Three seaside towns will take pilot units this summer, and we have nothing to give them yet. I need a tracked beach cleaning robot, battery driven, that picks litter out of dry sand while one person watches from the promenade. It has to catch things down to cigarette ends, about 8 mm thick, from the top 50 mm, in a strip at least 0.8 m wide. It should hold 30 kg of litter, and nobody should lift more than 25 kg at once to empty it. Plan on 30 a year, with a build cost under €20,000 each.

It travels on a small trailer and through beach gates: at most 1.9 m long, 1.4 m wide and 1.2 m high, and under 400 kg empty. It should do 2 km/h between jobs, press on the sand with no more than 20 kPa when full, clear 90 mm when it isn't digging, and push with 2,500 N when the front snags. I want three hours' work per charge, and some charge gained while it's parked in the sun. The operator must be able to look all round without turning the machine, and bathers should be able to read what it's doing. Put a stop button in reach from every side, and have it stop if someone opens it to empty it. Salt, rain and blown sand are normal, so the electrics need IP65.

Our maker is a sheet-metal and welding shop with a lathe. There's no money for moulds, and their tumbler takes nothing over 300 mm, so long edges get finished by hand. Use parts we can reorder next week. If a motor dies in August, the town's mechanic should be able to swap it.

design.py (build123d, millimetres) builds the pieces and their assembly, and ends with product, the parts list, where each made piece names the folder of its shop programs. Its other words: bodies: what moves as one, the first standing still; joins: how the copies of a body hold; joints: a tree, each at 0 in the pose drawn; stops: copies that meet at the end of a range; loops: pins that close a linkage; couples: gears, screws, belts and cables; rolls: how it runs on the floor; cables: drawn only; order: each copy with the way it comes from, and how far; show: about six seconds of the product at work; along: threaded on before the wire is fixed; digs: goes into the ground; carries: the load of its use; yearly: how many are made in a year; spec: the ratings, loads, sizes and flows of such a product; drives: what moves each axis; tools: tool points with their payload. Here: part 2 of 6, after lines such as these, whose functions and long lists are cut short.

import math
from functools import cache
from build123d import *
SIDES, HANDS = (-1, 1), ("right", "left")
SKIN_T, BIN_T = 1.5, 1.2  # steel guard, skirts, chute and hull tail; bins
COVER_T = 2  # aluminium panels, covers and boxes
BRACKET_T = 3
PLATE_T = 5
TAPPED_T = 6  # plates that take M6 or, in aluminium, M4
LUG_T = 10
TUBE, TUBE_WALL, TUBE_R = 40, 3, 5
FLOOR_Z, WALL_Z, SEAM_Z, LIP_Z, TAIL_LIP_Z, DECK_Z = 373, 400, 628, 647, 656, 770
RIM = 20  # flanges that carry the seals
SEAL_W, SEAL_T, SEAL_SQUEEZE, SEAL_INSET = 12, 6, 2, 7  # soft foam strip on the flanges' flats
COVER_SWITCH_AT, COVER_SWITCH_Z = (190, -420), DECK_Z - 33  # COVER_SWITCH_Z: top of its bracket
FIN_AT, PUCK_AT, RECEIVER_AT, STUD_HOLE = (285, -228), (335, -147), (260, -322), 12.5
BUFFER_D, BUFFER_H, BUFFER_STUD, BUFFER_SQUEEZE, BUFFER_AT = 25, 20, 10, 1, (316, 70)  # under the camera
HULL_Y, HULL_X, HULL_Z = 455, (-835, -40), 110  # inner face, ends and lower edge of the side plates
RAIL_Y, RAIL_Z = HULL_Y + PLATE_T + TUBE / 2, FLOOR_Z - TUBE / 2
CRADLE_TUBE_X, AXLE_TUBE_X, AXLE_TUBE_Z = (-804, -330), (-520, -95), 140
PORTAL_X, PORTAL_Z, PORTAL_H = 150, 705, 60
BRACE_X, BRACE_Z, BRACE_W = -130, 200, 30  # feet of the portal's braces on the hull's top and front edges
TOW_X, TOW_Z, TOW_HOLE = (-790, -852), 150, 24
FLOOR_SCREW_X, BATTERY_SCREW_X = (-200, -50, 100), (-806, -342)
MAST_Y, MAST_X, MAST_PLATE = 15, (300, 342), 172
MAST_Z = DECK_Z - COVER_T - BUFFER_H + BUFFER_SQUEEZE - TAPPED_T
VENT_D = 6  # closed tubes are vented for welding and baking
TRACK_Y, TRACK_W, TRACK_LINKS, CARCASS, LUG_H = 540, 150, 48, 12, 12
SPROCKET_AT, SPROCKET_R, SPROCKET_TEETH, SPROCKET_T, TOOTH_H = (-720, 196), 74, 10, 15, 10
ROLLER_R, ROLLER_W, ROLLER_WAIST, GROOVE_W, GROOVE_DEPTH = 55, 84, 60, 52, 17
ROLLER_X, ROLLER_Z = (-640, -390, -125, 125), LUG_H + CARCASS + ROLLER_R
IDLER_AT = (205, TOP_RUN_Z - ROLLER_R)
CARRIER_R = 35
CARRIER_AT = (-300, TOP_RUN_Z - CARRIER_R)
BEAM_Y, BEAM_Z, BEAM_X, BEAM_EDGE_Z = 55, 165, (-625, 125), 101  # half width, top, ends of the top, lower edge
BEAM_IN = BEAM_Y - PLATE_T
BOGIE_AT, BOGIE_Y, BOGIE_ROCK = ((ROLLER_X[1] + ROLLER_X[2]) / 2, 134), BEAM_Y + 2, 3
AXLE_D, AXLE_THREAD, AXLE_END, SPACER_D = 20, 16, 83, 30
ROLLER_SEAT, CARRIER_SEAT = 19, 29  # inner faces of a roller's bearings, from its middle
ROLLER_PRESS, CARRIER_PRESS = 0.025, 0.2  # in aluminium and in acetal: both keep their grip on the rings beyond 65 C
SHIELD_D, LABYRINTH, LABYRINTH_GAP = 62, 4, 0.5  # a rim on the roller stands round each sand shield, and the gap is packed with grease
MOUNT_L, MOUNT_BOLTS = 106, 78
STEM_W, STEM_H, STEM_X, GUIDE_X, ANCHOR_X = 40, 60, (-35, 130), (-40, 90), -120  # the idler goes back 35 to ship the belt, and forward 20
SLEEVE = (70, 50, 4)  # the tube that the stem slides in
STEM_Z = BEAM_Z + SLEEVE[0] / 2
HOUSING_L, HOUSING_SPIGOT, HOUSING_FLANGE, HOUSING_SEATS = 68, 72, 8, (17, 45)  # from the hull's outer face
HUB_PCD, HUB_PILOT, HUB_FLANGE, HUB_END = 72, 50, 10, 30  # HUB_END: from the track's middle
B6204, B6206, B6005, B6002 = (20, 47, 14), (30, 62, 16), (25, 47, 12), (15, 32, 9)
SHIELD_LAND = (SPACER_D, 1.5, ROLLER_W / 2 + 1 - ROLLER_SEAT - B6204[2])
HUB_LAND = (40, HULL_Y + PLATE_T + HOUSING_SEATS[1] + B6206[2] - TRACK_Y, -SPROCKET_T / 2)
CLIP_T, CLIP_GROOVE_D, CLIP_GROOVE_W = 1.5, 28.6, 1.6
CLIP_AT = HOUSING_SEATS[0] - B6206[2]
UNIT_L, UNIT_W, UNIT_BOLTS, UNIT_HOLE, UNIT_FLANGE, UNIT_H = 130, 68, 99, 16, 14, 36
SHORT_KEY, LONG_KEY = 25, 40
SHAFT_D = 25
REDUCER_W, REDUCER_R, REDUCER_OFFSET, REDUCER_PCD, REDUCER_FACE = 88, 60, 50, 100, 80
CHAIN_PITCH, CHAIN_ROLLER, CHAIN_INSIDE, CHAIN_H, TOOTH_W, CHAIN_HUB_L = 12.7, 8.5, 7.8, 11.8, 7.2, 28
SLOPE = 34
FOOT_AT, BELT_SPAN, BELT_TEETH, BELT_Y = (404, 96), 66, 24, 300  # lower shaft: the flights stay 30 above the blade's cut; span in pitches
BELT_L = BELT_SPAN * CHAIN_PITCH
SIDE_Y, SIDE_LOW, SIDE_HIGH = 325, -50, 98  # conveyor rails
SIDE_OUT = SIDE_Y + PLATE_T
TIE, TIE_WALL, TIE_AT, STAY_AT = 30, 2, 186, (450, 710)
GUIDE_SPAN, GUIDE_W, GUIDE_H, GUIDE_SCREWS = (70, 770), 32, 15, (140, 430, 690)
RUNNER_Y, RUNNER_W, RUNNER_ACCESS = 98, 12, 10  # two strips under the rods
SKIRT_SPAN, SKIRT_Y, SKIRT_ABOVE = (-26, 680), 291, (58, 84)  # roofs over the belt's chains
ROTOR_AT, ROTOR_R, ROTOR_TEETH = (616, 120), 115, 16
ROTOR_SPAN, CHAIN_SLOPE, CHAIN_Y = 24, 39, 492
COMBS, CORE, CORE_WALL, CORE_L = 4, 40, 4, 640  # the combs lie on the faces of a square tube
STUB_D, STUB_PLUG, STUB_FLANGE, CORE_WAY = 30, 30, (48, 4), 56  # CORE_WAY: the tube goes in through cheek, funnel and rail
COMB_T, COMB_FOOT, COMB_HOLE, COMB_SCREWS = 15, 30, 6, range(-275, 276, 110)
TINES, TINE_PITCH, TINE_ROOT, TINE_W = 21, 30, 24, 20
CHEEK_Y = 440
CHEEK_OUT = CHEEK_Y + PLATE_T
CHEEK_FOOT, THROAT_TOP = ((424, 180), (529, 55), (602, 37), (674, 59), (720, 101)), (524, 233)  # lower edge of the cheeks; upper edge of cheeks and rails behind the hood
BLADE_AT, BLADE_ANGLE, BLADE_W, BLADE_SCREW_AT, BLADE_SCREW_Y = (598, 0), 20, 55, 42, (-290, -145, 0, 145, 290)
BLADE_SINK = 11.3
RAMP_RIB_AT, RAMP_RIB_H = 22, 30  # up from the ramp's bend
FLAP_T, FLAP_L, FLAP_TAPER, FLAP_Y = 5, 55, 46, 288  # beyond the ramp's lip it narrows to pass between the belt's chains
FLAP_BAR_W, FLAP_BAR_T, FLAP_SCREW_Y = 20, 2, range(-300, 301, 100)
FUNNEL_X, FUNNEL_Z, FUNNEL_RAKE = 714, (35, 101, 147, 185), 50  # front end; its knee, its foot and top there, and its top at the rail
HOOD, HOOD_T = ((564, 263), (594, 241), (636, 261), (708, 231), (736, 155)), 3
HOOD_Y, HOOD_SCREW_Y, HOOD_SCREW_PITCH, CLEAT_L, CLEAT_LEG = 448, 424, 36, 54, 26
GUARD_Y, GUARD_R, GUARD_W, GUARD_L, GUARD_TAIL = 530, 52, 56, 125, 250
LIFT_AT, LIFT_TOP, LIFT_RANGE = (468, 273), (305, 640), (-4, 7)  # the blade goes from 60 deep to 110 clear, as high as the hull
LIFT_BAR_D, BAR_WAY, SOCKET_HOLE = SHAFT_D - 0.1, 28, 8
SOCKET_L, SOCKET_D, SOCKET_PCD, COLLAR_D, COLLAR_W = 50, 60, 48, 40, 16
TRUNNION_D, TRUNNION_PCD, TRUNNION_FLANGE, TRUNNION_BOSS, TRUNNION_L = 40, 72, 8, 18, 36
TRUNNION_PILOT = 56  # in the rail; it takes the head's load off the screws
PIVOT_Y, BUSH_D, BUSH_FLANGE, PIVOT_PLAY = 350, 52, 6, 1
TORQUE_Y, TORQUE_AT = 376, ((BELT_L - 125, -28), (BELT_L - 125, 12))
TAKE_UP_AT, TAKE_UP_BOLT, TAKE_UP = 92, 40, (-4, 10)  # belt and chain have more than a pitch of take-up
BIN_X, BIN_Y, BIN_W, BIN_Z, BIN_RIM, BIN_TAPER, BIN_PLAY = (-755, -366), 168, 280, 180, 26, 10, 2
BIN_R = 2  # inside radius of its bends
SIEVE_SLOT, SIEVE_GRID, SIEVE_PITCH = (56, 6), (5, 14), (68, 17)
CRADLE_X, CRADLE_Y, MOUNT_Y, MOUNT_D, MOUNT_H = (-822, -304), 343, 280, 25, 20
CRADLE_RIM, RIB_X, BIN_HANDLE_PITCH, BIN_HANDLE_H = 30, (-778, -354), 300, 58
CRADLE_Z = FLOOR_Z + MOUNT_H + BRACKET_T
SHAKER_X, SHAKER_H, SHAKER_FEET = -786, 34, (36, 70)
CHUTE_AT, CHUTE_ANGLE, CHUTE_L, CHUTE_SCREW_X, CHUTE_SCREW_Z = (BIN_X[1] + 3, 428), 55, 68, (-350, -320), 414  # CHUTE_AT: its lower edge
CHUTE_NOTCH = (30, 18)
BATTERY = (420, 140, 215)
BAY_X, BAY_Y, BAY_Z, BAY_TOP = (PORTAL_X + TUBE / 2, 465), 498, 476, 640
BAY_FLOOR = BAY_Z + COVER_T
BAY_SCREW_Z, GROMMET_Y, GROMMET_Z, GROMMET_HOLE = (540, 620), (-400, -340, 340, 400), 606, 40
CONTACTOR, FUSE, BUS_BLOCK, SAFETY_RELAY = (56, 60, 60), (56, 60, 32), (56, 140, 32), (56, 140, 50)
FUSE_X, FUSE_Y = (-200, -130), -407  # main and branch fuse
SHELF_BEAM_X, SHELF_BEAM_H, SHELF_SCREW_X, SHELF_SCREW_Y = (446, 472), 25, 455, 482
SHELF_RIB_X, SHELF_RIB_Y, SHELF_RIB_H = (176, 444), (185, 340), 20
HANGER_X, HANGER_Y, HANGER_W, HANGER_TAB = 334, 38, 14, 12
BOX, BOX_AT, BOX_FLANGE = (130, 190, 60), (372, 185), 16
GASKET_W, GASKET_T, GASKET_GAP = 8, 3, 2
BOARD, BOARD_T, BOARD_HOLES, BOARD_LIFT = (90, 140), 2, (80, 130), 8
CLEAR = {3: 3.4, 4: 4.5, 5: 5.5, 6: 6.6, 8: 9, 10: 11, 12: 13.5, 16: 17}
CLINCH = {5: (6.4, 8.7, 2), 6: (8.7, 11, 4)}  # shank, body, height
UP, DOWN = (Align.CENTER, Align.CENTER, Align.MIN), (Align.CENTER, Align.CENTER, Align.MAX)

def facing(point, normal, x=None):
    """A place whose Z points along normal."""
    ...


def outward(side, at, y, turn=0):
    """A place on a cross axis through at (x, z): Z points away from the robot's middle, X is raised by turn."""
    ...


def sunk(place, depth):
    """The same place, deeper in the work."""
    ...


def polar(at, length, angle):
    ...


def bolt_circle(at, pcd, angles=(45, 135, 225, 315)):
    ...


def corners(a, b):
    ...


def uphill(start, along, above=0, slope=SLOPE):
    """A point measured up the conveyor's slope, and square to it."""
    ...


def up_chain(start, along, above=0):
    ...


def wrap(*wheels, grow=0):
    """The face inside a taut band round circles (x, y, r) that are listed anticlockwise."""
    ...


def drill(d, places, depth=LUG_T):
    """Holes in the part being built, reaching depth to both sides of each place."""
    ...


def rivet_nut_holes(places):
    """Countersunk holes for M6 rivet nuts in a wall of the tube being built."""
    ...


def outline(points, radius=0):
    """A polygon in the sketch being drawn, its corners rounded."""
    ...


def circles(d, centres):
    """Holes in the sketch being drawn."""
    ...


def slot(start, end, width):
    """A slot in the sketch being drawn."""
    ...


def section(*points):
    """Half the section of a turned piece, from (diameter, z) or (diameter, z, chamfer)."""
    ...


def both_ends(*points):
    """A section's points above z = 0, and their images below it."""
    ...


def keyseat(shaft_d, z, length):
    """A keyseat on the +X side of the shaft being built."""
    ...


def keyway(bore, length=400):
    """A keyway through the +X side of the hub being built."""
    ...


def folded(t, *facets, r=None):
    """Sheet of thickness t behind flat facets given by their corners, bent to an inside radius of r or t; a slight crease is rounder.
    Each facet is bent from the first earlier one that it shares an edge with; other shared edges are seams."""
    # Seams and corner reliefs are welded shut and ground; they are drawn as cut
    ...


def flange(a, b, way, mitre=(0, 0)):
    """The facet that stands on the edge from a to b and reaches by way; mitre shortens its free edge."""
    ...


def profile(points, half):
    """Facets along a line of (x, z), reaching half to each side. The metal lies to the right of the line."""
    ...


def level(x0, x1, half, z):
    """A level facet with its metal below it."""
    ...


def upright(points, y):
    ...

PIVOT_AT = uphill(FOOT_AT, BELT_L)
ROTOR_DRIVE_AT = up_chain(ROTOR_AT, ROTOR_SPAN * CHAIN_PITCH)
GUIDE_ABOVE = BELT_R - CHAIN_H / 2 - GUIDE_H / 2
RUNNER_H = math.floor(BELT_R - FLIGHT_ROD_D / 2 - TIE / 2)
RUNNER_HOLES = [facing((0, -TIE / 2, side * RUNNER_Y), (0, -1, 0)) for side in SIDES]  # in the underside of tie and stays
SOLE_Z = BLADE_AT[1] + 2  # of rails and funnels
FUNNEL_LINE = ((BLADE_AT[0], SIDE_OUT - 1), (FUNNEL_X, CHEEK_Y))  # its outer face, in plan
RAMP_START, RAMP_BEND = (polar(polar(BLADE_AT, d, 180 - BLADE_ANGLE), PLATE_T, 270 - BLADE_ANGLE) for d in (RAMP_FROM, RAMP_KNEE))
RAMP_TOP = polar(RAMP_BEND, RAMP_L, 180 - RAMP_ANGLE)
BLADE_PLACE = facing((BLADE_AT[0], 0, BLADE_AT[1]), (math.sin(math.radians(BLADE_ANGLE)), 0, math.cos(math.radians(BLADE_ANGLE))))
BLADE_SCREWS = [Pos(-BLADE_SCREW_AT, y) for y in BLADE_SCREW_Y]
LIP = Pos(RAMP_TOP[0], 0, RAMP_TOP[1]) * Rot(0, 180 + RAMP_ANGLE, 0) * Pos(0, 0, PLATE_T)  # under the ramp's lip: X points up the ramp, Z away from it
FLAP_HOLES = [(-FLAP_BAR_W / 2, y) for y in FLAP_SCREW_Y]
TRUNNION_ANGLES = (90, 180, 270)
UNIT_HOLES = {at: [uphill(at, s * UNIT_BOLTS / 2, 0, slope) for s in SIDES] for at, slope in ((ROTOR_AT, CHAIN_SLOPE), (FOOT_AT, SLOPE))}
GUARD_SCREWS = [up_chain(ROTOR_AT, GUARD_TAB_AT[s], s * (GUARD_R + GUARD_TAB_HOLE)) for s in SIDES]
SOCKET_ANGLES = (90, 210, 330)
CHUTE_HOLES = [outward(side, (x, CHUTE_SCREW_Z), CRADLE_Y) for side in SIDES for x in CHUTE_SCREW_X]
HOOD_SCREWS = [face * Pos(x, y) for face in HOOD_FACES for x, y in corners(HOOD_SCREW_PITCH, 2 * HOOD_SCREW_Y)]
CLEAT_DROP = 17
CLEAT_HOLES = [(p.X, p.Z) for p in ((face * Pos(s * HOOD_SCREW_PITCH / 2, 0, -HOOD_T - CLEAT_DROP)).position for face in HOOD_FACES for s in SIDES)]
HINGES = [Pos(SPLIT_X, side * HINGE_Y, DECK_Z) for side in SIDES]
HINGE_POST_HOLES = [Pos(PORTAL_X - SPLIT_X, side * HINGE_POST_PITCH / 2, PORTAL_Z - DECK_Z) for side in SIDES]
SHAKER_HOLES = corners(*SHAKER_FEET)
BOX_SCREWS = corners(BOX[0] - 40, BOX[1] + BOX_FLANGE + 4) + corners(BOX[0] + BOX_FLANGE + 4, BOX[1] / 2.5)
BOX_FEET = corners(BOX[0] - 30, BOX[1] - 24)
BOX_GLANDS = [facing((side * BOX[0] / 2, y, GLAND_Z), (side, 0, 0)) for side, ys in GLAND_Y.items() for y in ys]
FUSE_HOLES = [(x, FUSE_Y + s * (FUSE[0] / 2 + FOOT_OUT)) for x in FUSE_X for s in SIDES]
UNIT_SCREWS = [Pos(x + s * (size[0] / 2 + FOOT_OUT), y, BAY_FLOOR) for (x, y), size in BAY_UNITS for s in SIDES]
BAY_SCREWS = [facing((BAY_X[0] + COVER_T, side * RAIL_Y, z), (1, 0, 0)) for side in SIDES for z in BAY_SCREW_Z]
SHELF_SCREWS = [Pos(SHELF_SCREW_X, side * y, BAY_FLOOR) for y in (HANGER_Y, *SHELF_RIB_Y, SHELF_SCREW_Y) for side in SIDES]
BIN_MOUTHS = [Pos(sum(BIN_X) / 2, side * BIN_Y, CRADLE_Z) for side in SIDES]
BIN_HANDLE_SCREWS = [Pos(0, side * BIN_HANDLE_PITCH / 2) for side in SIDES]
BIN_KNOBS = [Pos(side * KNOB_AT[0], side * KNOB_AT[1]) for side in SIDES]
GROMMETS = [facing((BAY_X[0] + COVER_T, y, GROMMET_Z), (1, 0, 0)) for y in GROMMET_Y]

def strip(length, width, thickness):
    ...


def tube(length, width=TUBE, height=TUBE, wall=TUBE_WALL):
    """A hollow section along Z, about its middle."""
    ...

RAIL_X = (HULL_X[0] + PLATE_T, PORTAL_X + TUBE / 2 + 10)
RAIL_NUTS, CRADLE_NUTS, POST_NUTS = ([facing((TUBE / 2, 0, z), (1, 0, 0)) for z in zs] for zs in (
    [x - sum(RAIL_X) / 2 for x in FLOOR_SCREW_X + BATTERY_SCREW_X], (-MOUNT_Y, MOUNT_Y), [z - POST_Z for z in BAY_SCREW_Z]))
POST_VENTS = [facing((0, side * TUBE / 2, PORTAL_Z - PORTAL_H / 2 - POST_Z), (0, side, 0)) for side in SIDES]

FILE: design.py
BEAM_NUTS = [facing((0, -PORTAL_H / 2, (hinge * hole).position.Y), (0, -1, 0)) for hinge in HINGES for hole in HINGE_POST_HOLES]  # in the portal beam's top


@cache
def make_frame_rail():
    with BuildPart() as rail:
        add(tube(RAIL_X[1] - RAIL_X[0]))
        rivet_nut_holes(RAIL_NUTS)
    return rail.part


@cache
def make_cradle_tube():
    with BuildPart() as member:
        add(tube(2 * HULL_Y))
        rivet_nut_holes(CRADLE_NUTS)
    return member.part


@cache
def make_axle_tube():
    return tube(2 * HULL_Y)


@cache
def make_portal_beam():
    with BuildPart() as beam:
        add(tube(2 * RAIL_Y - TUBE, TUBE, PORTAL_H))
        rivet_nut_holes(BEAM_NUTS)
    return beam.part


@cache
def make_portal_post():
    with BuildPart() as post:
        add(tube(PORTAL_Z - FLOOR_Z))
        rivet_nut_holes(POST_NUTS)
        drill(VENT_D, POST_VENTS)
    return post.part


MOUNT_HOLES = [(x + s * MOUNT_BOLTS / 2, AXLE_TUBE_Z) for x in AXLE_TUBE_X for s in SIDES]


@cache
def make_hull_side():
    with BuildPart() as plate:
        with BuildSketch(Plane.XZ):
            outline([(HULL_X[0], FLOOR_Z), (HULL_X[0], HULL_Z + 70), (HULL_X[0] + 70, HULL_Z), (HULL_X[1], HULL_Z), (HULL_X[1], FLOOR_Z)], 4)
            circles(HOUSING_SPIGOT + 0.3, [SPROCKET_AT])
            circles(CLEAR[8], bolt_circle(SPROCKET_AT, REDUCER_PCD))
            circles(CLEAR[12], MOUNT_HOLES)
            circles(VENT_D, [(x, AXLE_TUBE_Z) for x in AXLE_TUBE_X])
        extrude(amount=PLATE_T / 2, both=True)
    return plate.part


@cache
def make_hull_tail():
    with BuildPart() as plate:
        Box(SKIN_T, 2 * HULL_Y, FLOOR_Z - HULL_Z - 80, align=(Align.MAX, Align.CENTER, Align.MAX))
    return plate.part


def side_plate(points):
    with BuildPart() as plate:
        with BuildSketch(Plane.XZ):
            outline(points)
        extrude(amount=PLATE_T / 2, both=True)
    return plate.part


@cache
def make_portal_brace():  # holds the portal back against the actuator's pull
    x, z = PORTAL_X - TUBE / 2, PORTAL_Z - PORTAL_H
    return side_plate([(BRACE_X, FLOOR_Z), (BRACE_X + BRACE_W, FLOOR_Z), (x + BRACE_W, z), (x, z)])


@cache
def make_rail_brace():  # props the rail under the portal's post
    x = PORTAL_X + TUBE / 2
    return side_plate([(HULL_X[1], BRACE_Z), (x, RAIL_Z - BRACE_W / 2), (x, RAIL_Z + BRACE_W / 2), (HULL_X[1], BRACE_Z + BRACE_W)])


@cache
def make_tow_eye():  # also for lashing
    with BuildPart() as eye:
        with BuildSketch(Plane.XZ):
            add(wrap((TOW_X[0], TOW_Z, 20), (TOW_X[1], TOW_Z, TOW_HOLE)))
            circles(TOW_HOLE, [(TOW_X[1], TOW_Z)])
        extrude(amount=LUG_T / 2, both=True)
    return eye.part


@cache
def make_fuse_shelf():  # under the rear lid
    with BuildPart() as shelf:
        with BuildSketch():
            with Locations((sum(FUSE_X) / 2, FUSE_Y)):
                RectangleRounded(FUSE_X[1] - FUSE_X[0] + FUSE[1], 2 * (HULL_Y + FUSE_Y), 3)
            circles(5, FUSE_HOLES)
        extrude(amount=-PLATE_T)
    return shelf.part


@cache
def make_mast_gusset():
    back, front = PORTAL_X - TUBE / 2, PORTAL_X + TUBE / 2
    with BuildPart() as gusset:
        with BuildSketch(Plane.XZ):
            outline([(back + 4, PORTAL_Z), (front, PORTAL_Z), (front, PORTAL_Z - PORTAL_H + 4), (LIFT_TOP[0] - 6, LIFT_TOP[1] - 17), (LIFT_TOP[0] + 17, LIFT_TOP[1] - 10),
                     (MAST_X[1] - 4, MAST_Z), (MAST_X[0] + 4, MAST_Z), (MAST_X[0] - 10, PORTAL_Z + 16), (back + 4, PORTAL_Z + 16)])
            circles(10.3, [LIFT_TOP])
        extrude(amount=PLATE_T / 2, both=True)
    return gusset.part


@cache
def make_mast_plate():  # carries the buffers that the shut cover rests on, and the shelf's hangers
    with BuildPart() as plate:
        with BuildSketch():
            with Locations((sum(MAST_X) / 2, 0)):
                RectangleRounded(MAST_X[1] - MAST_X[0], MAST_PLATE, 6)
            circles(6, both_ends(BUFFER_AT))
            circles(5, both_ends((HANGER_X, HANGER_Y)))
        extrude(amount=TAPPED_T)
    return plate.part


@cache
def make_cover_switch_bracket():  # stands on the portal beam, and holds the front cover's switch under its magnet
    heel = PORTAL_X + 7 - COVER_SWITCH_AT[0]
    with BuildPart() as bracket:
        add(folded(BRACKET_T, *profile([(heel, PORTAL_Z - COVER_SWITCH_Z), (heel, 0), (15, 0)], 15)))
        drill(STUD_HOLE, [Pos()])
    return bracket.part


@cache
def make_pivot_plate():
    x = CRADLE_TUBE_X[1]
    with BuildPart() as plate:
        with BuildSketch(Plane.XZ):
            add(wrap((x - 30, RAIL_Z - 8, 6), (x + 34, RAIL_Z - 8, 6), (*PIVOT_AT, 48)))
            with Locations((x, RAIL_Z)):  # saddle on the cross tube
                Rectangle(TUBE + 0.4, TUBE, mode=Mode.SUBTRACT)
            slot(PIVOT_AT, polar(PIVOT_AT, 80, 0), TRUNNION_D + 2)  # the head slides in from the front
            circles(BUSH_D + 0.3, [PIVOT_AT])
            circles(6, bolt_circle(PIVOT_AT, TRUNNION_PCD, TRUNNION_ANGLES))
        extrude(amount=LUG_T / 2, both=True)
    return plate.part


# ---------------------------------------------------------------- bin and electrics

@cache
def make_chute():  # stands on the cradle and shakes with it
    top, half, sole, toe = polar(CHUTE_AT, CHUTE_L, CHUTE_ANGLE), CRADLE_Y - BRACKET_T, CHUTE_SCREW_Z - 10, CHUTE_SCREW_X[1] + 9
    with BuildPart() as chute:
        add(folded(SKIN_T, *profile([CHUTE_AT, top], half), *[upright([CHUTE_AT, top, (toe, top[1] - 12), (toe, sole), (CHUTE_AT[0], sole)], side * half) for side in SIDES]))
        drill(CLEAR[5], CHUTE_HOLES)
        with BuildSketch(*[Pos(top[0], side * MOUNT_Y, top[1]) * Rot(0, -CHUTE_ANGLE, 0) for side in SIDES]):  # a socket passes to the cradle's nuts
            RectangleRounded(2 * CHUTE_NOTCH[0], CHUTE_NOTCH[1], 5)
        extrude(amount=PLATE_T, both=True, mode=Mode.SUBTRACT)
    return chute.part


@cache
def make_cradle():  # its flanges carry the shaker's force and the bins' weight out to the mounts
    floor = level(*CRADLE_X, CRADLE_Y, CRADLE_Z - BRACKET_T)[::-1]
    with BuildPart() as cradle:
        add(folded(BRACKET_T, floor, *[flange(a, b, (0, 0, CRADLE_RIM)) for a, b in zip(floor, floor[1:] + floor[:1])]))
        with BuildSketch(*BIN_MOUTHS):
            RectangleRounded(BIN_X[1] - BIN_X[0] + 2 * BIN_PLAY, BIN_W + 2 * BIN_PLAY, 3)
            SlotCenterToCenter(BIN_HANDLE_PITCH, 16, rotation=90)  # room for the screws of the bins' handles
        extrude(amount=-BRACKET_T, mode=Mode.SUBTRACT)
        drill(CLEAR[6], [Pos(x, side * MOUNT_Y, CRADLE_Z) for x in CRADLE_TUBE_X for side in SIDES])
        drill(CLEAR[5], [Pos(SHAKER_X + x, y, CRADLE_Z) for x, y in SHAKER_HOLES])
        drill(CLINCH[6][0], [mouth * knob for mouth in BIN_MOUTHS for knob in BIN_KNOBS])
        drill(CLEAR[5], CHUTE_HOLES)
    return cradle.part


@cache
def make_cradle_rib():  # under the bar between the bins
    return strip(RIB_X[1] - RIB_X[0], BRACKET_T, CRADLE_RIM)


@cache
def make_bin():  # its taper leads it into the cradle
    half, depth = (BIN_X[1] - BIN_X[0]) / 2, CRADLE_Z - BIN_Z
    floor, mouth = level(BIN_TAPER - half, half - BIN_TAPER, BIN_W / 2 - BIN_TAPER, -depth)[::-1], level(-half, half, BIN_W / 2, 0)[::-1]
    walls = [[floor[k], floor[(k + 1) % 4], mouth[(k + 1) % 4], mouth[k]] for k in range(4)]
    with BuildPart() as basket:
        add(folded(BIN_T, floor, *walls, flange(*walls[0][2:], (0, BIN_RIM, 0)), flange(*walls[2][2:], (0, -BIN_RIM, 0)), r=BIN_R))
        with BuildSketch(Plane.XY.offset(-depth)):  # sand falls through, a cigarette end doesn't
            with GridLocations(*SIEVE_PITCH, *SIEVE_GRID):
                SlotOverall(*SIEVE_SLOT)
        extrude(amount=BIN_T, mode=Mode.SUBTRACT)
        drill(CLEAR[5], BIN_HANDLE_SCREWS)
        drill(CLEAR[6], BIN_KNOBS)
    return basket.part


STRAP_FOOT = (BATTERY_SCREW_X[1] - BATTERY_SCREW_X[0]) / 2


@cache
def make_battery_tray():
    floor = level(-STRAP_FOOT - 12, STRAP_FOOT + 12, BATTERY[1] / 2 + 2 * BRACKET_T + 0.5, -BRACKET_T)[::-1]
    with BuildPart() as tray:
        add(folded(BRACKET_T, floor, *[flange(a, b, (0, 0, 28), (12, 12)) for a, b in (floor[:2], floor[2:])]))
        drill(CLEAR[6], [Pos(s * STRAP_FOOT, 0) for s in SIDES])
    return tray.part


@cache
def make_battery_strap():
    x, top = (size + SEAL_T - SEAL_SQUEEZE + BRACKET_T for size in (BATTERY[0] / 2, BATTERY[2]))
    line = [(-STRAP_FOOT - 12, BRACKET_T), (-x, BRACKET_T), (-x, top), (x, top), (x, BRACKET_T), (STRAP_FOOT + 12, BRACKET_T)]
    with BuildPart() as strap:
        add(folded(BRACKET_T, *profile(line, 20)))
        drill(CLEAR[6], [Pos(s * STRAP_FOOT, 0) for s in SIDES])
    return strap.part


@cache
def make_battery_pad():  # foam inside the strap takes up the case's tolerance
    return strip(160, 36, SEAL_T)


@cache
def make_bulkhead():  # its side gussets are welded to the wall over their whole height
    floor, gusset = level(*BAY_X, BAY_Y, BAY_Z)[::-1], [(BAY_X[0], BAY_Z), (BAY_X[1], BAY_Z), (BAY_X[1], BAY_Z + RIM), (BAY_X[0], BAY_TOP)]
    with BuildPart() as bulkhead:
        add(folded(COVER_T, floor, flange(floor[3], floor[0], (0, 0, BAY_TOP - BAY_Z)), *[upright(gusset, side * BAY_Y) for side in SIDES]))
        with BuildSketch(Plane.XY.offset(BAY_Z)):  # the actuator swings in this slot
            with Locations((BAY_X[1], 0)):
                SlotOverall(2 * (BAY_X[1] - LIFT_TOP[0]) + 20, 60)
        extrude(amount=COVER_T, mode=Mode.SUBTRACT)
        drill(CLEAR[6], BAY_SCREWS)
        drill(CLEAR[5], SHELF_SCREWS)
        drill(GROMMET_HOLE, GROMMETS)
        drill(CLINCH[5][0], UNIT_SCREWS + [Pos(BOX_AT[0] + x, BOX_AT[1] + y, BAY_FLOOR) for x, y in BOX_FEET])
    return bulkhead.part


@cache
def make_shelf_beam():  # bridges the actuator's slot, and stiffens the shelf's front edge
    floor = level(*SHELF_BEAM_X, BAY_Y, BAY_Z - BRACKET_T)[::-1]
    with BuildPart() as beam:
        add(folded(BRACKET_T, floor, flange(*floor[1:3], (0, 0, SHELF_BEAM_H))))
        with Locations((SHELF_BEAM_X[0] - 22, 0, BAY_Z)):  # room for the actuator with the head up
            Cylinder(30, LUG_T, mode=Mode.SUBTRACT)
        drill(CLINCH[5][0], SHELF_SCREWS)
    return beam.part


@cache
def make_shelf_rib():
    return strip(SHELF_RIB_X[1] - SHELF_RIB_X[0], BRACKET_T, SHELF_RIB_H)


@cache
def make_shelf_hanger():  # holds the middle of the shelf's front edge up to the mast
    top, foot = MAST_Z + TAPPED_T + BRACKET_T, BAY_FLOOR + BRACKET_T
    line = [(HANGER_X - HANGER_TAB, top), (HANGER_X + HANGER_TAB, top), (SHELF_SCREW_X - HANGER_TAB, foot), (BAY_X[1], foot)]
    with BuildPart() as hanger:
        add(folded(BRACKET_T, *profile(line, HANGER_W / 2)))
        drill(CLEAR[5], [Pos(HANGER_X, 0, top), Pos(SHELF_SCREW_X, 0, foot)], BRACKET_T)
    return hanger.part


@cache
def make_control_box():
    floor = level(-BOX[0] / 2, BOX[0] / 2, BOX[1] / 2, 0)[::-1]
    with BuildPart() as box:
        add(folded(COVER_T, floor, *[flange(a, b, (0, 0, BOX[2])) for a, b in zip(floor, floor[1:] + floor[:1])]))
        drill(CLEAR[5], [Pos(*p) for p in BOX_FEET])
        drill(4.2, [Pos(*p) for p in corners(*BOARD_HOLES)])
        drill(20.3, BOX_GLANDS)
    return box.part


def box_frame(thickness, grow, hole=None, opening=True):
    """A flat piece on top of the control box that reaches beyond its walls by grow."""
    with BuildPart() as frame:
        with BuildSketch():
            RectangleRounded(BOX[0] + 2 * grow, BOX[1] + 2 * grow, grow)
            if hole:
                circles(hole, BOX_SCREWS)
            if opening:
                RectangleRounded(BOX[0] - 2 * TAPPED_T, BOX[1] - 2 * TAPPED_T, 4, mode=Mode.SUBTRACT)
        extrude(amount=thickness)
    return frame.part


@cache
def make_box_rim():
    return box_frame(TAPPED_T, BOX_FLANGE, 4)


@cache
def make_box_gasket():  # lies inside the lid's screws; their spacers set its squeeze
    return box_frame(GASKET_T, GASKET_W - TAPPED_T)


@cache
def make_box_lid():
    return box_frame(BRACKET_T, BOX_FLANGE, CLEAR[4], False)


@cache
def make_controller_board():
    with BuildPart() as board:
        with BuildSketch():
            Rectangle(*BOARD)
            circles(3.2, corners(*BOARD_HOLES))
        extrude(amount=BOARD_T)
    return board.part


# ---------------------------------------------------------------- tracks

@cache
def make_track_beam():
    rear, front = ROLLER_X[0], ROLLER_X[3]
    low = ROLLER_Z - 22
    edge = [(BEAM_X[0], BEAM_Z), (BEAM_X[1], BEAM_Z), (BEAM_X[1], BEAM_Z - 30), (front + 26, ROLLER_Z + 10), (front + 26, low), (front - 30, low), (front - 150, BEAM_EDGE_Z),
            (ROLLER_X[1] - 60, BEAM_EDGE_Z), (rear + 90, low), (rear - 26, low), (rear - 26, ROLLER_Z + 15), (BEAM_X[0], BEAM_Z - 30)]
    with BuildPart() as beam:
        add(folded(PLATE_T, level(*BEAM_X, BEAM_Y, BEAM_Z), *[upright(edge, side * BEAM_Y) for side in SIDES]))
        with BuildSketch(Plane.XZ):  # the end rollers' axles go up into slots
            with Locations((rear, ROLLER_Z - 20), (front, ROLLER_Z - 20)):
                SlotCenterToCenter(40, AXLE_THREAD + 0.4, rotation=90)
            with Locations(BOGIE_AT):
                Circle(12)
        extrude(amount=BEAM_Y, both=True, mode=Mode.SUBTRACT)
    return beam.part


@cache
def make_beam_mount():
    with BuildPart() as mount:
        Box(MOUNT_L, TUBE, TRACK_Y - BEAM_Y - HULL_Y - PLATE_T, align=UP)
        drill(12, [Pos(s * MOUNT_BOLTS / 2, 0) for s in SIDES], TUBE)
    return mount.part


@cache
def make_bogie_plate():
    ends = [(x - BOGIE_AT[0], ROLLER_Z - BOGIE_AT[1]) for x in ROLLER_X[1:3]]
    with BuildPart() as plate:
        with BuildSketch(Plane.XZ):
            add(wrap((*ends[0], 20), (0, 0, 26)))
            add(wrap((0, 0, 26), (*ends[1], 20)))
            circles(AXLE_THREAD + 0.4, ends)
            circles(10.3, [(0, 0)])
        extrude(amount=PLATE_T / 2, both=True)
    return plate.part


def pin(d, half, thread, depth):
    """A round bar about its middle, tapped at both ends."""
    with BuildPart() as bar:
        revolve(section(*both_ends((d, half, 1), (thread, half), (thread, half - depth), (0, half - depth))))
    return bar.part


@cache
def make_bogie_pin():
    return pin(AXLE_D - 0.06, BOGIE_Y, 10, 20)


@cache
def make_bogie_bush():
    with BuildPart() as bush:
        revolve(section((AXLE_D, -PLATE_T - 3, 0.3), (24.04, -PLATE_T - 3, 0.5), (24.04, 0), (32, 0), (32, 1.5), (AXLE_D, 1.5, 0.3)))
    return bush.part


@cache
def make_bogie_spacer():
    with BuildPart() as spacer:
        revolve(section((AXLE_THREAD + 0.5, 0), (SPACER_D, 0, 0.5), (SPACER_D, BOGIE_Y - BEAM_IN, 0.5), (AXLE_THREAD + 0.5, BOGIE_Y - BEAM_IN)))
    return spacer.part


@cache
def make_roller():
    tread, groove, half, seat = 2 * ROLLER_R, ROLLER_WAIST, ROLLER_W / 2, B6204[1] - ROLLER_PRESS
    recess, rim, end = SHIELD_D + 2 * LABYRINTH_GAP, SHIELD_D + 2 * LABYRINTH, half + LABYRINTH
    with BuildPart() as roller:
        revolve(section(*both_ends((groove, GROOVE_W / 2), (tread, GROOVE_W / 2), (tread, half, 2), (rim, half), (rim, end, 0.5), (recess, end, 0.5), (recess, half),
                                   (seat, half, 1), (seat, ROLLER_SEAT), (40, ROLLER_SEAT))))
    return roller.part


@cache
def make_roller_axle():
    seat_end = BEAM_IN - 4
    with BuildPart() as axle:
        revolve(section(*both_ends((26, ROLLER_SEAT, 0.3), (AXLE_D, ROLLER_SEAT), (AXLE_D, seat_end - 2, 0.5), (13, seat_end - 2), (13, seat_end + 2), (AXLE_THREAD, seat_end + 2),
                                   (AXLE_THREAD, AXLE_END, 1.5), (0, AXLE_END))))
    return axle.part


@cache
def make_sand_shield():  # clamps the bearing's inner ring, is the land of the lip seal and covers it
    (land, start, disc), length = SHIELD_LAND, BEAM_IN - ROLLER_SEAT - B6204[2]
    with BuildPart() as shield:
        revolve(section((AXLE_D + 0.1, 0, 0.3), (27, 0), (land, start), (land, disc), (SHIELD_D, disc), (SHIELD_D, disc + 2, 0.5), (SPACER_D, disc + 2), (SPACER_D, length, 0.3), (AXLE_D + 0.1, length, 0.3)))
    return shield.part


@cache
def make_carrier_bracket():
    floor = level(-26, 26, BEAM_Y, 0)[::-1]
    height = CARRIER_AT[1] - BEAM_Z
    with BuildPart() as bracket:
        add(folded(PLATE_T, floor, *[flange(a, b, (0, 0, height + 16), (6, 6)) for a, b in (floor[:2], floor[2:])]))
        drill(CLEAR[8], [outward(side, (0, height), BEAM_Y) for side in SIDES])
    return bracket.part


@cache
def make_carrier_roller():
    tread, groove, half, seat = 2 * CARRIER_R, 2 * (CARRIER_R - GROOVE_DEPTH), BEAM_IN - 2, B6002[1] - CARRIER_PRESS
    with BuildPart() as roller:
        revolve(section(*both_ends((groove, GROOVE_W / 2), (tread, GROOVE_W / 2), (tread, half, 1), (seat, half, 1), (seat, CARRIER_SEAT), (24, CARRIER_SEAT))))
    return roller.part


@cache
def make_carrier_axle():
    with BuildPart() as axle:
        revolve(section(*both_ends((19, CARRIER_SEAT, 0.3), (B6002[0], CARRIER_SEAT), (B6002[0], BEAM_IN, 1), (8, BEAM_IN), (8, BEAM_IN - 16), (0, BEAM_IN - 16))))
    return axle.part


@cache
def make_idler_guide():
    return tube(GUIDE_X[1] - GUIDE_X[0], *SLEEVE)


@cache
def make_tension_anchor():
    with BuildPart() as anchor:
        with BuildSketch():
            outline([(-32, 0), (32, 0), (32, 42), (16, 58), (-16, 58), (-32, 42)])
            circles(CLEAR[16], [(0, STEM_Z - BEAM_Z)])
        extrude(amount=LUG_T)
    return anchor.part


@cache
def make_idler_stem():
    return tube(STEM_X[1] - STEM_X[0], STEM_H, STEM_W)


@cache
def make_stem_cap():
    with BuildPart() as cap:
        with BuildSketch():
            RectangleRounded(STEM_W - 4, STEM_H - 4, 3)
            circles(16, [(0, 0)])
        extrude(amount=SPROCKET_T)
    return cap.part


@cache
def make_idler_fork():
    x, z = STEM_X[1], IDLER_AT[1]
    low, high = BEAM_Z + 3, z + 22
    arm = [(x, low), (x, high), (IDLER_AT[0] + 22, high), (IDLER_AT[0] + 22, z - 22), (x + 30, low)]
    with BuildPart() as fork:
        add(folded(PLATE_T, [(x, -BEAM_Y, low), (x, -BEAM_Y, high), (x, BEAM_Y, high), (x, BEAM_Y, low)], *[upright(arm, side * BEAM_Y) for side in SIDES]))
        with BuildSketch(Plane.XZ):  # belt tension keeps the axle at the end of these slots
            with Locations((IDLER_AT[0] + 20, z)):
                SlotCenterToCenter(40, AXLE_THREAD + 0.4)
        extrude(amount=BEAM_Y, both=True, mode=Mode.SUBTRACT)
    return fork.part


@cache
def make_sprocket_housing():
    seat = B6206[1] - 0.025  # tight up to 55 C; the shaft and its circlip hold both bearings against the shoulders
    with BuildPart() as housing:
        revolve(section((seat, -4, 1), (HOUSING_SPIGOT, -4, 0.5), (HOUSING_SPIGOT, 0), (118, 0), (118, HOUSING_FLANGE, 0.5), (80, HOUSING_FLANGE), (80, HOUSING_L, 1),
                        (seat, HOUSING_L, 1), (seat, HOUSING_SEATS[1]), (55, HOUSING_SEATS[1]), (55, HOUSING_SEATS[0]), (seat, HOUSING_SEATS[0])))
        drill(CLEAR[8], [Pos(*p) for p in bolt_circle((0, 0), REDUCER_PCD)])
    return housing.part


TRACK_OUT = TRACK_Y - HULL_Y - PLATE_T  # the track's middle, from the hull's outer face
SPROCKET_KEYS = ((SHAFT_D, -PLATE_T - REDUCER_W / 2, LONG_KEY), (B6206[0], TRACK_OUT + 6, LONG_KEY))  # shaft diameter, place, length
SPROCKET_SHAFT = (-PLATE_T - REDUCER_W + 4, TRACK_OUT + HUB_END - 1)


@cache
def make_sprocket_shaft():  # circlip and hub hold the two bearings against the housing's shoulder, one from each side
    (start, end), seat = SPROCKET_SHAFT, B6206[0]
    with BuildPart() as shaft:
        revolve(section((0, start), (SHAFT_D - 0.02, start, 1), (SHAFT_D - 0.02, -4), (seat, -4, 0.5),
                        (seat, CLIP_AT - CLIP_GROOVE_W), (CLIP_GROOVE_D, CLIP_AT - CLIP_GROOVE_W), (CLIP_GROOVE_D, CLIP_AT), (seat, CLIP_AT), (seat, HOUSING_SEATS[0]), (36, HOUSING_SEATS[0], 0.3), (36, HOUSING_SEATS[1], 0.3),
                        (seat, HOUSING_SEATS[1]), (seat, end, 1), (12, end), (12, end - 28), (0, end - 28)))
        for key in SPROCKET_KEYS:
            keyseat(*key)
    return shaft.part


HUB_HOLES = bolt_circle((0, 0), HUB_PCD, range(36, 360, 72))


@cache
def make_sprocket_hub():  # its nose is the land of the shaft seal
    (land, nose, _), face, bore = HUB_LAND, SPROCKET_T / 2, B6206[0] + 0.03
    with BuildPart() as hub:
        revolve(section((bore, nose, 0.5), (land, nose, 0.5), (land, -face), (HUB_PILOT, -face, 0.5), (HUB_PILOT, face), (90, face), (90, face + HUB_FLANGE, 1),
                        (HUB_PILOT, face + HUB_FLANGE), (HUB_PILOT, HUB_END, 1), (bore, HUB_END, 0.5)))
        keyway(B6206[0])
        drill(CLEAR[8], [Pos(*p, face) for p in HUB_HOLES], 2 * HUB_FLANGE)
    return hub.part


@cache
def make_track_sprocket():
    with BuildPart() as sprocket:
        with BuildSketch():
            Circle(SPROCKET_R)
            with PolarLocations(SPROCKET_R - 2, SPROCKET_TEETH):
                Trapezoid(22, TOOTH_H + 2, 65, rotation=-90, align=(Align.CENTER, Align.MIN))
            circles(HUB_PILOT + 0.3, [(0, 0)])
            circles(8, HUB_HOLES)
        extrude(amount=SPROCKET_T / 2, both=True)
    return sprocket.part


@cache
def make_end_washer():
    with BuildPart() as washer:
        with BuildSketch():
            Circle(22)
            circles(CLEAR[12], [(0, 0)])
        extrude(amount=PLATE_T)
    return washer.part

# ---------------------------------------------------------------- head

@cache
def make_conveyor_rail():  # it also walls in the ramp and carries the lift bar
    edge = [(RAMP_BEND[0], SOLE_Z), (BLADE_AT[0], SOLE_Z), (BLADE_AT[0], THROAT_TOP[1]), THROAT_TOP, *[polar(LIFT_AT, 28, a) for a in (40, 85, 130)],
            *[uphill(FOOT_AT, *p) for p in ((155, SIDE_HIGH), (BELT_L - 150, SIDE_HIGH), (BELT_L + 25, 48), (BELT_L + 48, 25), (BELT_L + 48, -25), (BELT_L + 25, SIDE_LOW), (-75, SIDE_LOW))]]
    with BuildPart() as rail:
        with BuildSketch(Plane.XZ):
            outline(edge)
            slot(PIVOT_AT, uphill(PIVOT_AT, 80), 34)
            circles(TRUNNION_PILOT, [PIVOT_AT])
            slot(*[uphill(FOOT_AT, -sum(TAKE_UP) / 2, above) for above in (0, -80)], 44)
            for at in UNIT_HOLES[FOOT_AT]:  # take-up for the sieve belt
                slot(*[uphill(at, -t) for t in TAKE_UP], CLEAR[12])
            circles(SHAFT_D, [LIFT_AT])
            circles(CORE_WAY, [ROTOR_AT])
            with Locations(uphill(FOOT_AT, TIE_AT)):
                Rectangle(TIE + 0.3, TIE + 0.3, rotation=-SLOPE, mode=Mode.SUBTRACT)
            circles(5, bolt_circle(PIVOT_AT, TRUNNION_PCD, [a + 180 - SLOPE for a in TRUNNION_ANGLES]))
            circles(CLEAR[6], [uphill(FOOT_AT, s, GUIDE_ABOVE) for s in GUIDE_SCREWS])
            for start, end in zip((TIE_AT, STAY_AT[0]), STAY_AT):  # sand runs out between the belt's runs
                slot(uphill(FOOT_AT, start + 60, -4), uphill(FOOT_AT, end - 60, -4), 48)
        extrude(amount=PLATE_T / 2, both=True)
    return rail.part


def cheek(with_drive):
    ear = [polar(up_chain(ROTOR_DRIVE_AT, sum(TAKE_UP) / 2), 71, a) for a in (30, 55, 125, 150)] if with_drive else []
    under_hood = [(x - dx, z - dz) for (x, z), (dx, dz) in zip(HOOD[1:], ((0, 6), (0, 5), (3, 3), (10, -14)))]
    tie = [uphill(FOOT_AT, TIE_AT + along, above) for along, above in ((24, 24), (24, -24), (-10, -24))]
    edge = [*CHEEK_FOOT, *under_hood[::-1], THROAT_TOP, *[polar(LIFT_AT, SOCKET_D / 2 + rim, a) for rim, a in ((4, -15), (2, 15), (4, 55), (6, 100))], *ear, *tie]
    with BuildPart() as plate:
        with BuildSketch(Plane.XZ):
            outline(edge, 6)
            circles(CORE_WAY, [ROTOR_AT])
            circles(CLEAR[12], UNIT_HOLES[ROTOR_AT])
            circles(BAR_WAY, [LIFT_AT])
            circles(SOCKET_HOLE, bolt_circle(LIFT_AT, SOCKET_PCD, SOCKET_ANGLES))
            circles(CLEAR[5], CLEAT_HOLES)
            if with_drive:
                slot(*[polar(up_chain(ROTOR_DRIVE_AT, sum(TAKE_UP) / 2), rise, 90) for rise in (0, 80)], 42)  # the reducer goes in from above
                for at in bolt_circle(ROTOR_DRIVE_AT, REDUCER_PCD):  # the reducer slides to tension the chain
                    slot(*[up_chain(at, t) for t in TAKE_UP], CLEAR[8])
                circles(5, GUARD_SCREWS)
        extrude(amount=PLATE_T / 2, both=True)
    return plate.part


@cache
def make_cheek_right():
    return cheek(True)


@cache
def make_cheek_left():
    return cheek(False)


def cross_tube(length):
    with BuildPart() as member:
        add(tube(length, TIE, TIE, TIE_WALL))
        drill(CLEAR[5], RUNNER_HOLES, TIE + 1)
        drill(RUNNER_ACCESS, RUNNER_HOLES)  # the screws' heads pass the lower wall, and bear on the upper
    return member.part


@cache
def make_head_tie():
    return cross_tube(2 * CHEEK_Y)


@cache
def make_rail_stay():
    return cross_tube(2 * SIDE_Y)


@cache
def make_ramp():
    with BuildPart() as ramp:
        add(folded(PLATE_T, *profile([RAMP_TOP, RAMP_BEND, RAMP_START], SIDE_Y)))
        drill(5, [sunk(BLADE_PLACE * p, PLATE_T) for p in BLADE_SCREWS] + [LIP * Pos(*p) for p in FLAP_HOLES])
    return ramp.part


@cache
def make_ramp_rib():  # takes the blade's thrust to the rails
    return strip(PLATE_T, 2 * SIDE_Y, RAMP_RIB_H)


@cache
def make_ramp_flap():  # carries on from the ramp and lies on the belt's rods; each flight lifts it in passing
    half = [(-FLAP_BAR_W, SIDE_Y - 1), (0, SIDE_Y - 1), (FLAP_TAPER, FLAP_Y), (FLAP_L, FLAP_Y)]
    with BuildPart() as flap:
        with BuildSketch():
            outline(both_ends(*half))
            circles(CLEAR[5], FLAP_HOLES)
        extrude(amount=FLAP_T)
    return flap.part


@cache
def make_flap_bar():
    with BuildPart() as bar:
        with BuildSketch():
            RectangleRounded(FLAP_BAR_W, 2 * (SIDE_Y - PLATE_T), 3, align=(Align.MAX, Align.CENTER))
            circles(CLEAR[5], FLAP_HOLES)
        extrude(amount=FLAP_BAR_T)
    return bar.part


@cache
def make_blade():
    with BuildPart() as blade:
        with BuildSketch(Plane.XZ):
            outline([(0, 0), (-BLADE_W, 0), (-BLADE_W, -PLATE_T), (-PLATE_T / math.tan(math.radians(BLADE_ANGLE)), -PLATE_T)])
        extrude(amount=SIDE_Y - 2, both=True)
        with Locations(*BLADE_SCREWS):
            CounterSinkHole(CLEAR[5] / 2, BLADE_SINK / 2, counter_sink_angle=90)
    return blade.part


@cache
def make_funnel_right():  # ploughs sand and litter from the cheek in to the rotor
    length, (knee, foot, front, rear) = math.dist(*FUNNEL_LINE), FUNNEL_Z
    with BuildPart() as funnel:
        with BuildSketch(Plane.XZ):
            outline([(0, SOLE_Z), (length - FUNNEL_RAKE, SOLE_Z), (length - FUNNEL_RAKE / 2, knee), (length, foot), (length, front), (0, rear)])
            slot((0, ROTOR_AT[1]), (34, ROTOR_AT[1]), CORE_WAY)  # the rotor's shaft
        extrude(amount=-PLATE_T)
    return funnel.part


@cache
def make_funnel_left():
    with BuildPart() as funnel:
        add(make_funnel_right())
        mirror(about=Plane.XZ, mode=Mode.REPLACE)
    return funnel.part


@cache
def make_chain_guide():
    with BuildPart() as guide:
        Box(GUIDE_SPAN[1] - GUIDE_SPAN[0], GUIDE_H, GUIDE_W, align=DOWN)
        drill(6, [Pos(s - sum(GUIDE_SPAN) / 2, 0) for s in GUIDE_SCREWS], 22)
    return guide.part


@cache
def make_belt_runner():
    with BuildPart() as runner:
        Box(GUIDE_SPAN[1] - GUIDE_SPAN[0], RUNNER_W, RUNNER_H, align=UP)
        drill(5, [Pos(s - sum(GUIDE_SPAN) / 2, 0) for s in (TIE_AT, *STAY_AT)], 20)
    return runner.part


@cache
def make_chain_skirt():  # sheds sand and litter from the rail onto the rods
    with BuildPart() as skirt:
        add(folded(SKIN_T, *profile([(0, SIDE_HIGH), (0, SKIRT_ABOVE[1]), (SKIRT_Y - SIDE_Y, SKIRT_ABOVE[0])], (SKIRT_SPAN[1] - SKIRT_SPAN[0]) / 2)))
    return skirt.part


def nose_corners(side):
    """The lower end of a skirt's roof, at the rail and over the rods, and the corner of the ramp's lip."""
    low, high = (uphill(FOOT_AT, SKIRT_SPAN[0], above) for above in SKIRT_ABOVE)
    return [Vector(x, side * y, z) for (x, z), y in ((high, SIDE_Y), (low, SKIRT_Y), (RAMP_TOP, SIDE_Y))]


def nose_plane(side):
    a, b, c = nose_corners(side)
    return Plane(a, x_dir=c - a, z_dir=(b - a).cross(c - a)).offset(side * SKIN_T / 2)


@cache
def make_skirt_nose():  # leads what comes up the ramp's edge past the belt's chain
    with BuildPart() as nose:
        with BuildSketch():
            outline([(p.X, p.Y) for p in map(nose_plane(1).to_local_coords, nose_corners(1))])
        extrude(amount=SKIN_T / 2, both=True)
    return nose.part


@cache
def make_trunnion():
    seat = B6005[1] + 0.03  # the outer ring is bonded with retaining compound
    with BuildPart() as trunnion:
        revolve(section((seat, 1 - PLATE_T, 0.5), (TRUNNION_PILOT - 0.1, 1 - PLATE_T, 0.5), (TRUNNION_PILOT - 0.1, 0),
                        (88, 0), (88, TRUNNION_FLANGE, 0.5), (58, TRUNNION_FLANGE), (58, TRUNNION_BOSS, 0.5), (TRUNNION_D - 0.1, TRUNNION_BOSS),
                        (TRUNNION_D - 0.1, TRUNNION_L, 1), (28, TRUNNION_L), (28, B6005[2] + 1), (41, B6005[2] + 1), (41, B6005[2]), (seat, B6005[2])))
        drill(CLEAR[5], [Pos(*p) for p in bolt_circle((0, 0), TRUNNION_PCD, TRUNNION_ANGLES)])
    return trunnion.part


@cache
def make_pivot_bush():
    reach = PIVOT_Y + LUG_T - SIDE_Y - PLATE_T - TRUNNION_BOSS - PIVOT_PLAY
    with BuildPart() as bush:
        revolve(section((TRUNNION_D, -reach, 0.5), (BUSH_D, -reach, 0.5), (BUSH_D, 0), (88, 0), (88, BUSH_FLANGE, 0.5), (TRUNNION_D, BUSH_FLANGE, 0.5)))
        drill(CLEAR[6], [Pos(*p) for p in bolt_circle((0, 0), TRUNNION_PCD, TRUNNION_ANGLES)])
    return bush.part


@cache
def make_bush_plate():  # spreads the screws' load over the bush's flange
    with BuildPart() as plate:
        with BuildSketch():
            Circle(44)
            circles(TRUNNION_D + 2, [(0, 0)])
            circles(CLEAR[6], bolt_circle((0, 0), TRUNNION_PCD, TRUNNION_ANGLES))
        extrude(amount=BRACKET_T)
    return plate.part


HUB_MIDDLE = (CHAIN_HUB_L - TOOTH_W) / 2  # of a chain sprocket, from its teeth
BELT_KEYS = [(SHAFT_D, side * (BELT_Y + HUB_MIDDLE), SHORT_KEY) for side in SIDES]
UNIT_END = UNIT_H + 2
# Ends and keyseats (shaft diameter, place, length) of the head's shafts
TOP_SHAFT = ((-SIDE_Y - PLATE_T - B6005[2] - 4, TORQUE_Y + PLATE_T + REDUCER_W - 16), [*BELT_KEYS, (SHAFT_D, TORQUE_Y + PLATE_T + REDUCER_W / 2, LONG_KEY)])
FOOT_SHAFT = ((-SIDE_OUT - UNIT_END, SIDE_OUT + UNIT_END), BELT_KEYS)
STUB_KEYS = [(SHAFT_D, CHAIN_Y + HUB_MIDDLE - CORE_L / 2, SHORT_KEY)]
# Each comb is half a pitch along from the last, and its tines trail
COMB_SEATS = [Rot(0, 0, 360 * k / COMBS) * facing((CORE / 2, 0, (-1) ** k * TINE_PITCH / 4), (1, 0, 0), (0, -1, 0)) for k in range(COMBS)]


def shaft(ends, keys=(), d=SHAFT_D):
    with BuildPart() as bar:
        revolve(section((0, ends[0]), (d, ends[0], 1), (d, ends[1], 1), (0, ends[1])))
        for key in keys:
            keyseat(*key)
    return bar.part


@cache
def make_top_shaft():
    return shaft(*TOP_SHAFT)


@cache
def make_foot_shaft():
    return shaft(*FOOT_SHAFT)


@cache
def make_rotor_shaft():  # the tracks' whole push, 2500 N, on its middle gives 135 MPa
    with BuildPart() as core:
        add(tube(CORE_L, CORE, CORE, CORE_WALL))
        drill(5, [seat * Pos(0, y) for seat in COMB_SEATS for y in COMB_SCREWS])
    return core.part


def rotor_stub(end_y, keys=()):
    """A journal that is plugged into an end of the rotor's tube and welded all round; it reaches to end_y from the robot's middle."""
    plug, (flange_d, flange_t), shoulder, end = CORE - 2 * CORE_WALL - 0.2, STUB_FLANGE, CHEEK_Y - CORE_L / 2, end_y - CORE_L / 2
    with BuildPart() as stub:
        revolve(section((0, -STUB_PLUG), (plug, -STUB_PLUG, 1), (plug, 0), (flange_d, 0), (flange_d, flange_t, 0.5), (STUB_D, flange_t, 2),
                        (STUB_D, shoulder, 0.5), (SHAFT_D, shoulder, 1), (SHAFT_D, end, 1), (0, end)))
        for key in keys:
            keyseat(*key)
    return stub.part


@cache
def make_drive_stub():
    return rotor_stub(CHAIN_Y + CHAIN_HUB_L - 2, STUB_KEYS)


@cache
def make_idle_stub():
    return rotor_stub(CHEEK_OUT + UNIT_END)


@cache
def make_lift_bar():
    return shaft((-CHEEK_Y, CHEEK_Y), d=LIFT_BAR_D)


@cache
def make_shaft_spacer():
    length = SIDE_Y + PLATE_T - BELT_Y - CHAIN_HUB_L + TOOTH_W / 2
    with BuildPart() as spacer:
        revolve(section((SHAFT_D + 0.2, 0), (31, 0, 0.3), (31, length, 0.3), (SHAFT_D + 0.2, length)))
    return spacer.part


SOCKET_SET = SOCKET_L - 14


@cache
def make_bar_socket():
    with BuildPart() as socket:
        revolve(section((SHAFT_D + 0.1, 0, 0.5), (SOCKET_D, 0), (SOCKET_D, LUG_T, 1), (COLLAR_D, LUG_T), (COLLAR_D, SOCKET_L, 1), (SHAFT_D + 0.1, SOCKET_L, 0.5)))
        drill(6, [Pos(*p) for p in bolt_circle((0, 0), SOCKET_PCD, [a - 90 for a in SOCKET_ANGLES])])
        drill(6, [facing((COLLAR_D / 2, 0, SOCKET_SET), (1, 0, 0))])
    return socket.part


@cache
def make_torque_post():
    length = TORQUE_Y - SIDE_Y - PLATE_T
    with BuildPart() as post:
        revolve(section((0, 0), (22, 0, 1), (22, length, 0.5), (8, length), (8, length - 16), (0, length - 16)))
    return post.part


@cache
def make_torque_plate():
    posts = [uphill(FOOT_AT, *p) for p in TORQUE_AT]
    with BuildPart() as plate:
        with BuildSketch(Plane.XZ):
            add(wrap((*PIVOT_AT, REDUCER_R + 2), *[(*p, 14) for p in posts]))
            circles(44, [PIVOT_AT])
            circles(CLEAR[8], bolt_circle(PIVOT_AT, REDUCER_PCD) + posts)
        extrude(amount=PLATE_T / 2, both=True)
    return plate.part


@cache
def make_take_up_lug():
    with BuildPart() as lug:
        with BuildSketch():
            outline([(-16, 0), (16, 0), (16, 14), (8, 22), (-8, 22), (-16, 14)])
            circles(8, [(0, 10)])
        extrude(amount=LUG_T)
    return lug.part


COMB_L = (TINES - 1) * TINE_PITCH + TINE_ROOT


@cache
def make_comb_bar():  # clamps a comb's foot to the shaft
    with BuildPart() as bar:
        with BuildSketch():
            RectangleRounded(COMB_FOOT, COMB_L, 3)
            circles(CLEAR[5], [(0, y) for y in COMB_SCREWS])
        extrude(amount=BRACKET_T)
    return bar.part


@cache
def make_tine_comb():  # 90 Shore A: the sand's 11 N bend a tine by about 15 degrees; a stone folds it back at about 45 N
    root, tip = COMB_FOOT / 2, math.floor(math.sqrt((ROTOR_R - TINE_W / 2) ** 2 - (CORE / 2 + COMB_T) ** 2))
    with BuildPart() as comb:
        with BuildSketch():
            Rectangle(COMB_FOOT, COMB_L)
            with GridLocations(0, TINE_PITCH, 1, TINES):
                outline([(root, -TINE_ROOT / 2), (tip, -TINE_W / 2), (tip, TINE_W / 2), (root, TINE_ROOT / 2)])
                with Locations((tip, 0)):
                    Circle(TINE_W / 2)
            circles(COMB_HOLE, [(0, y) for y in COMB_SCREWS])
        extrude(amount=COMB_T)
    return comb.part


@cache
def make_hood():
    with BuildPart() as hood:
        add(folded(HOOD_T, *profile(HOOD, HOOD_Y)))
        drill(CLEAR[5], HOOD_SCREWS)
    return hood.part


@cache
def make_hood_cleat():
    top = level(-CLEAT_L / 2, CLEAT_L / 2, CLEAT_LEG / 2, 0)
    with BuildPart() as cleat:
        add(folded(PLATE_T, top, flange(*top[:2], (0, 0, -CLEAT_LEG))))
        drill(5, [Pos(s * HOOD_SCREW_PITCH / 2, CHEEK_Y - HOOD_SCREW_Y - CLEAT_LEG / 2) for s in SIDES], PLATE_T + 1)
        drill(5, [outward(-1, (s * HOOD_SCREW_PITCH / 2, -CLEAT_DROP), CLEAT_LEG / 2) for s in SIDES], PLATE_T + 1)
    return cleat.part


# Section of the rubber edge strip, about the outer corner of the hood's front edge
EDGE_STRIP = [(-8, 0), (0, 0), (0, -HOOD_T), (-8, -HOOD_T), (-8, -5), (12, -5), (17, -1), (18, 4), (15, 9), (9, 11), (1, 9), (-8, 3)]


@cache
def make_edge_strip():
    with BuildPart() as strip:
        with BuildSketch():
            outline(EDGE_STRIP)
        extrude(amount=HOOD_Y, both=True)
    return strip.part


@cache
def make_guard_face():
    with BuildPart() as face:
        with BuildSketch():
            outline([(0, -GUARD_R), (0, GUARD_R), (-GUARD_L, GUARD_R), (-GUARD_L - 8, GUARD_R - 16), (-GUARD_L - 8, -8), (20 - GUARD_TAIL, -8), (-GUARD_TAIL, -26), (-GUARD_TAIL, -GUARD_R)])
            Circle(GUARD_R)
        extrude(amount=SKIN_T)
    return face.part
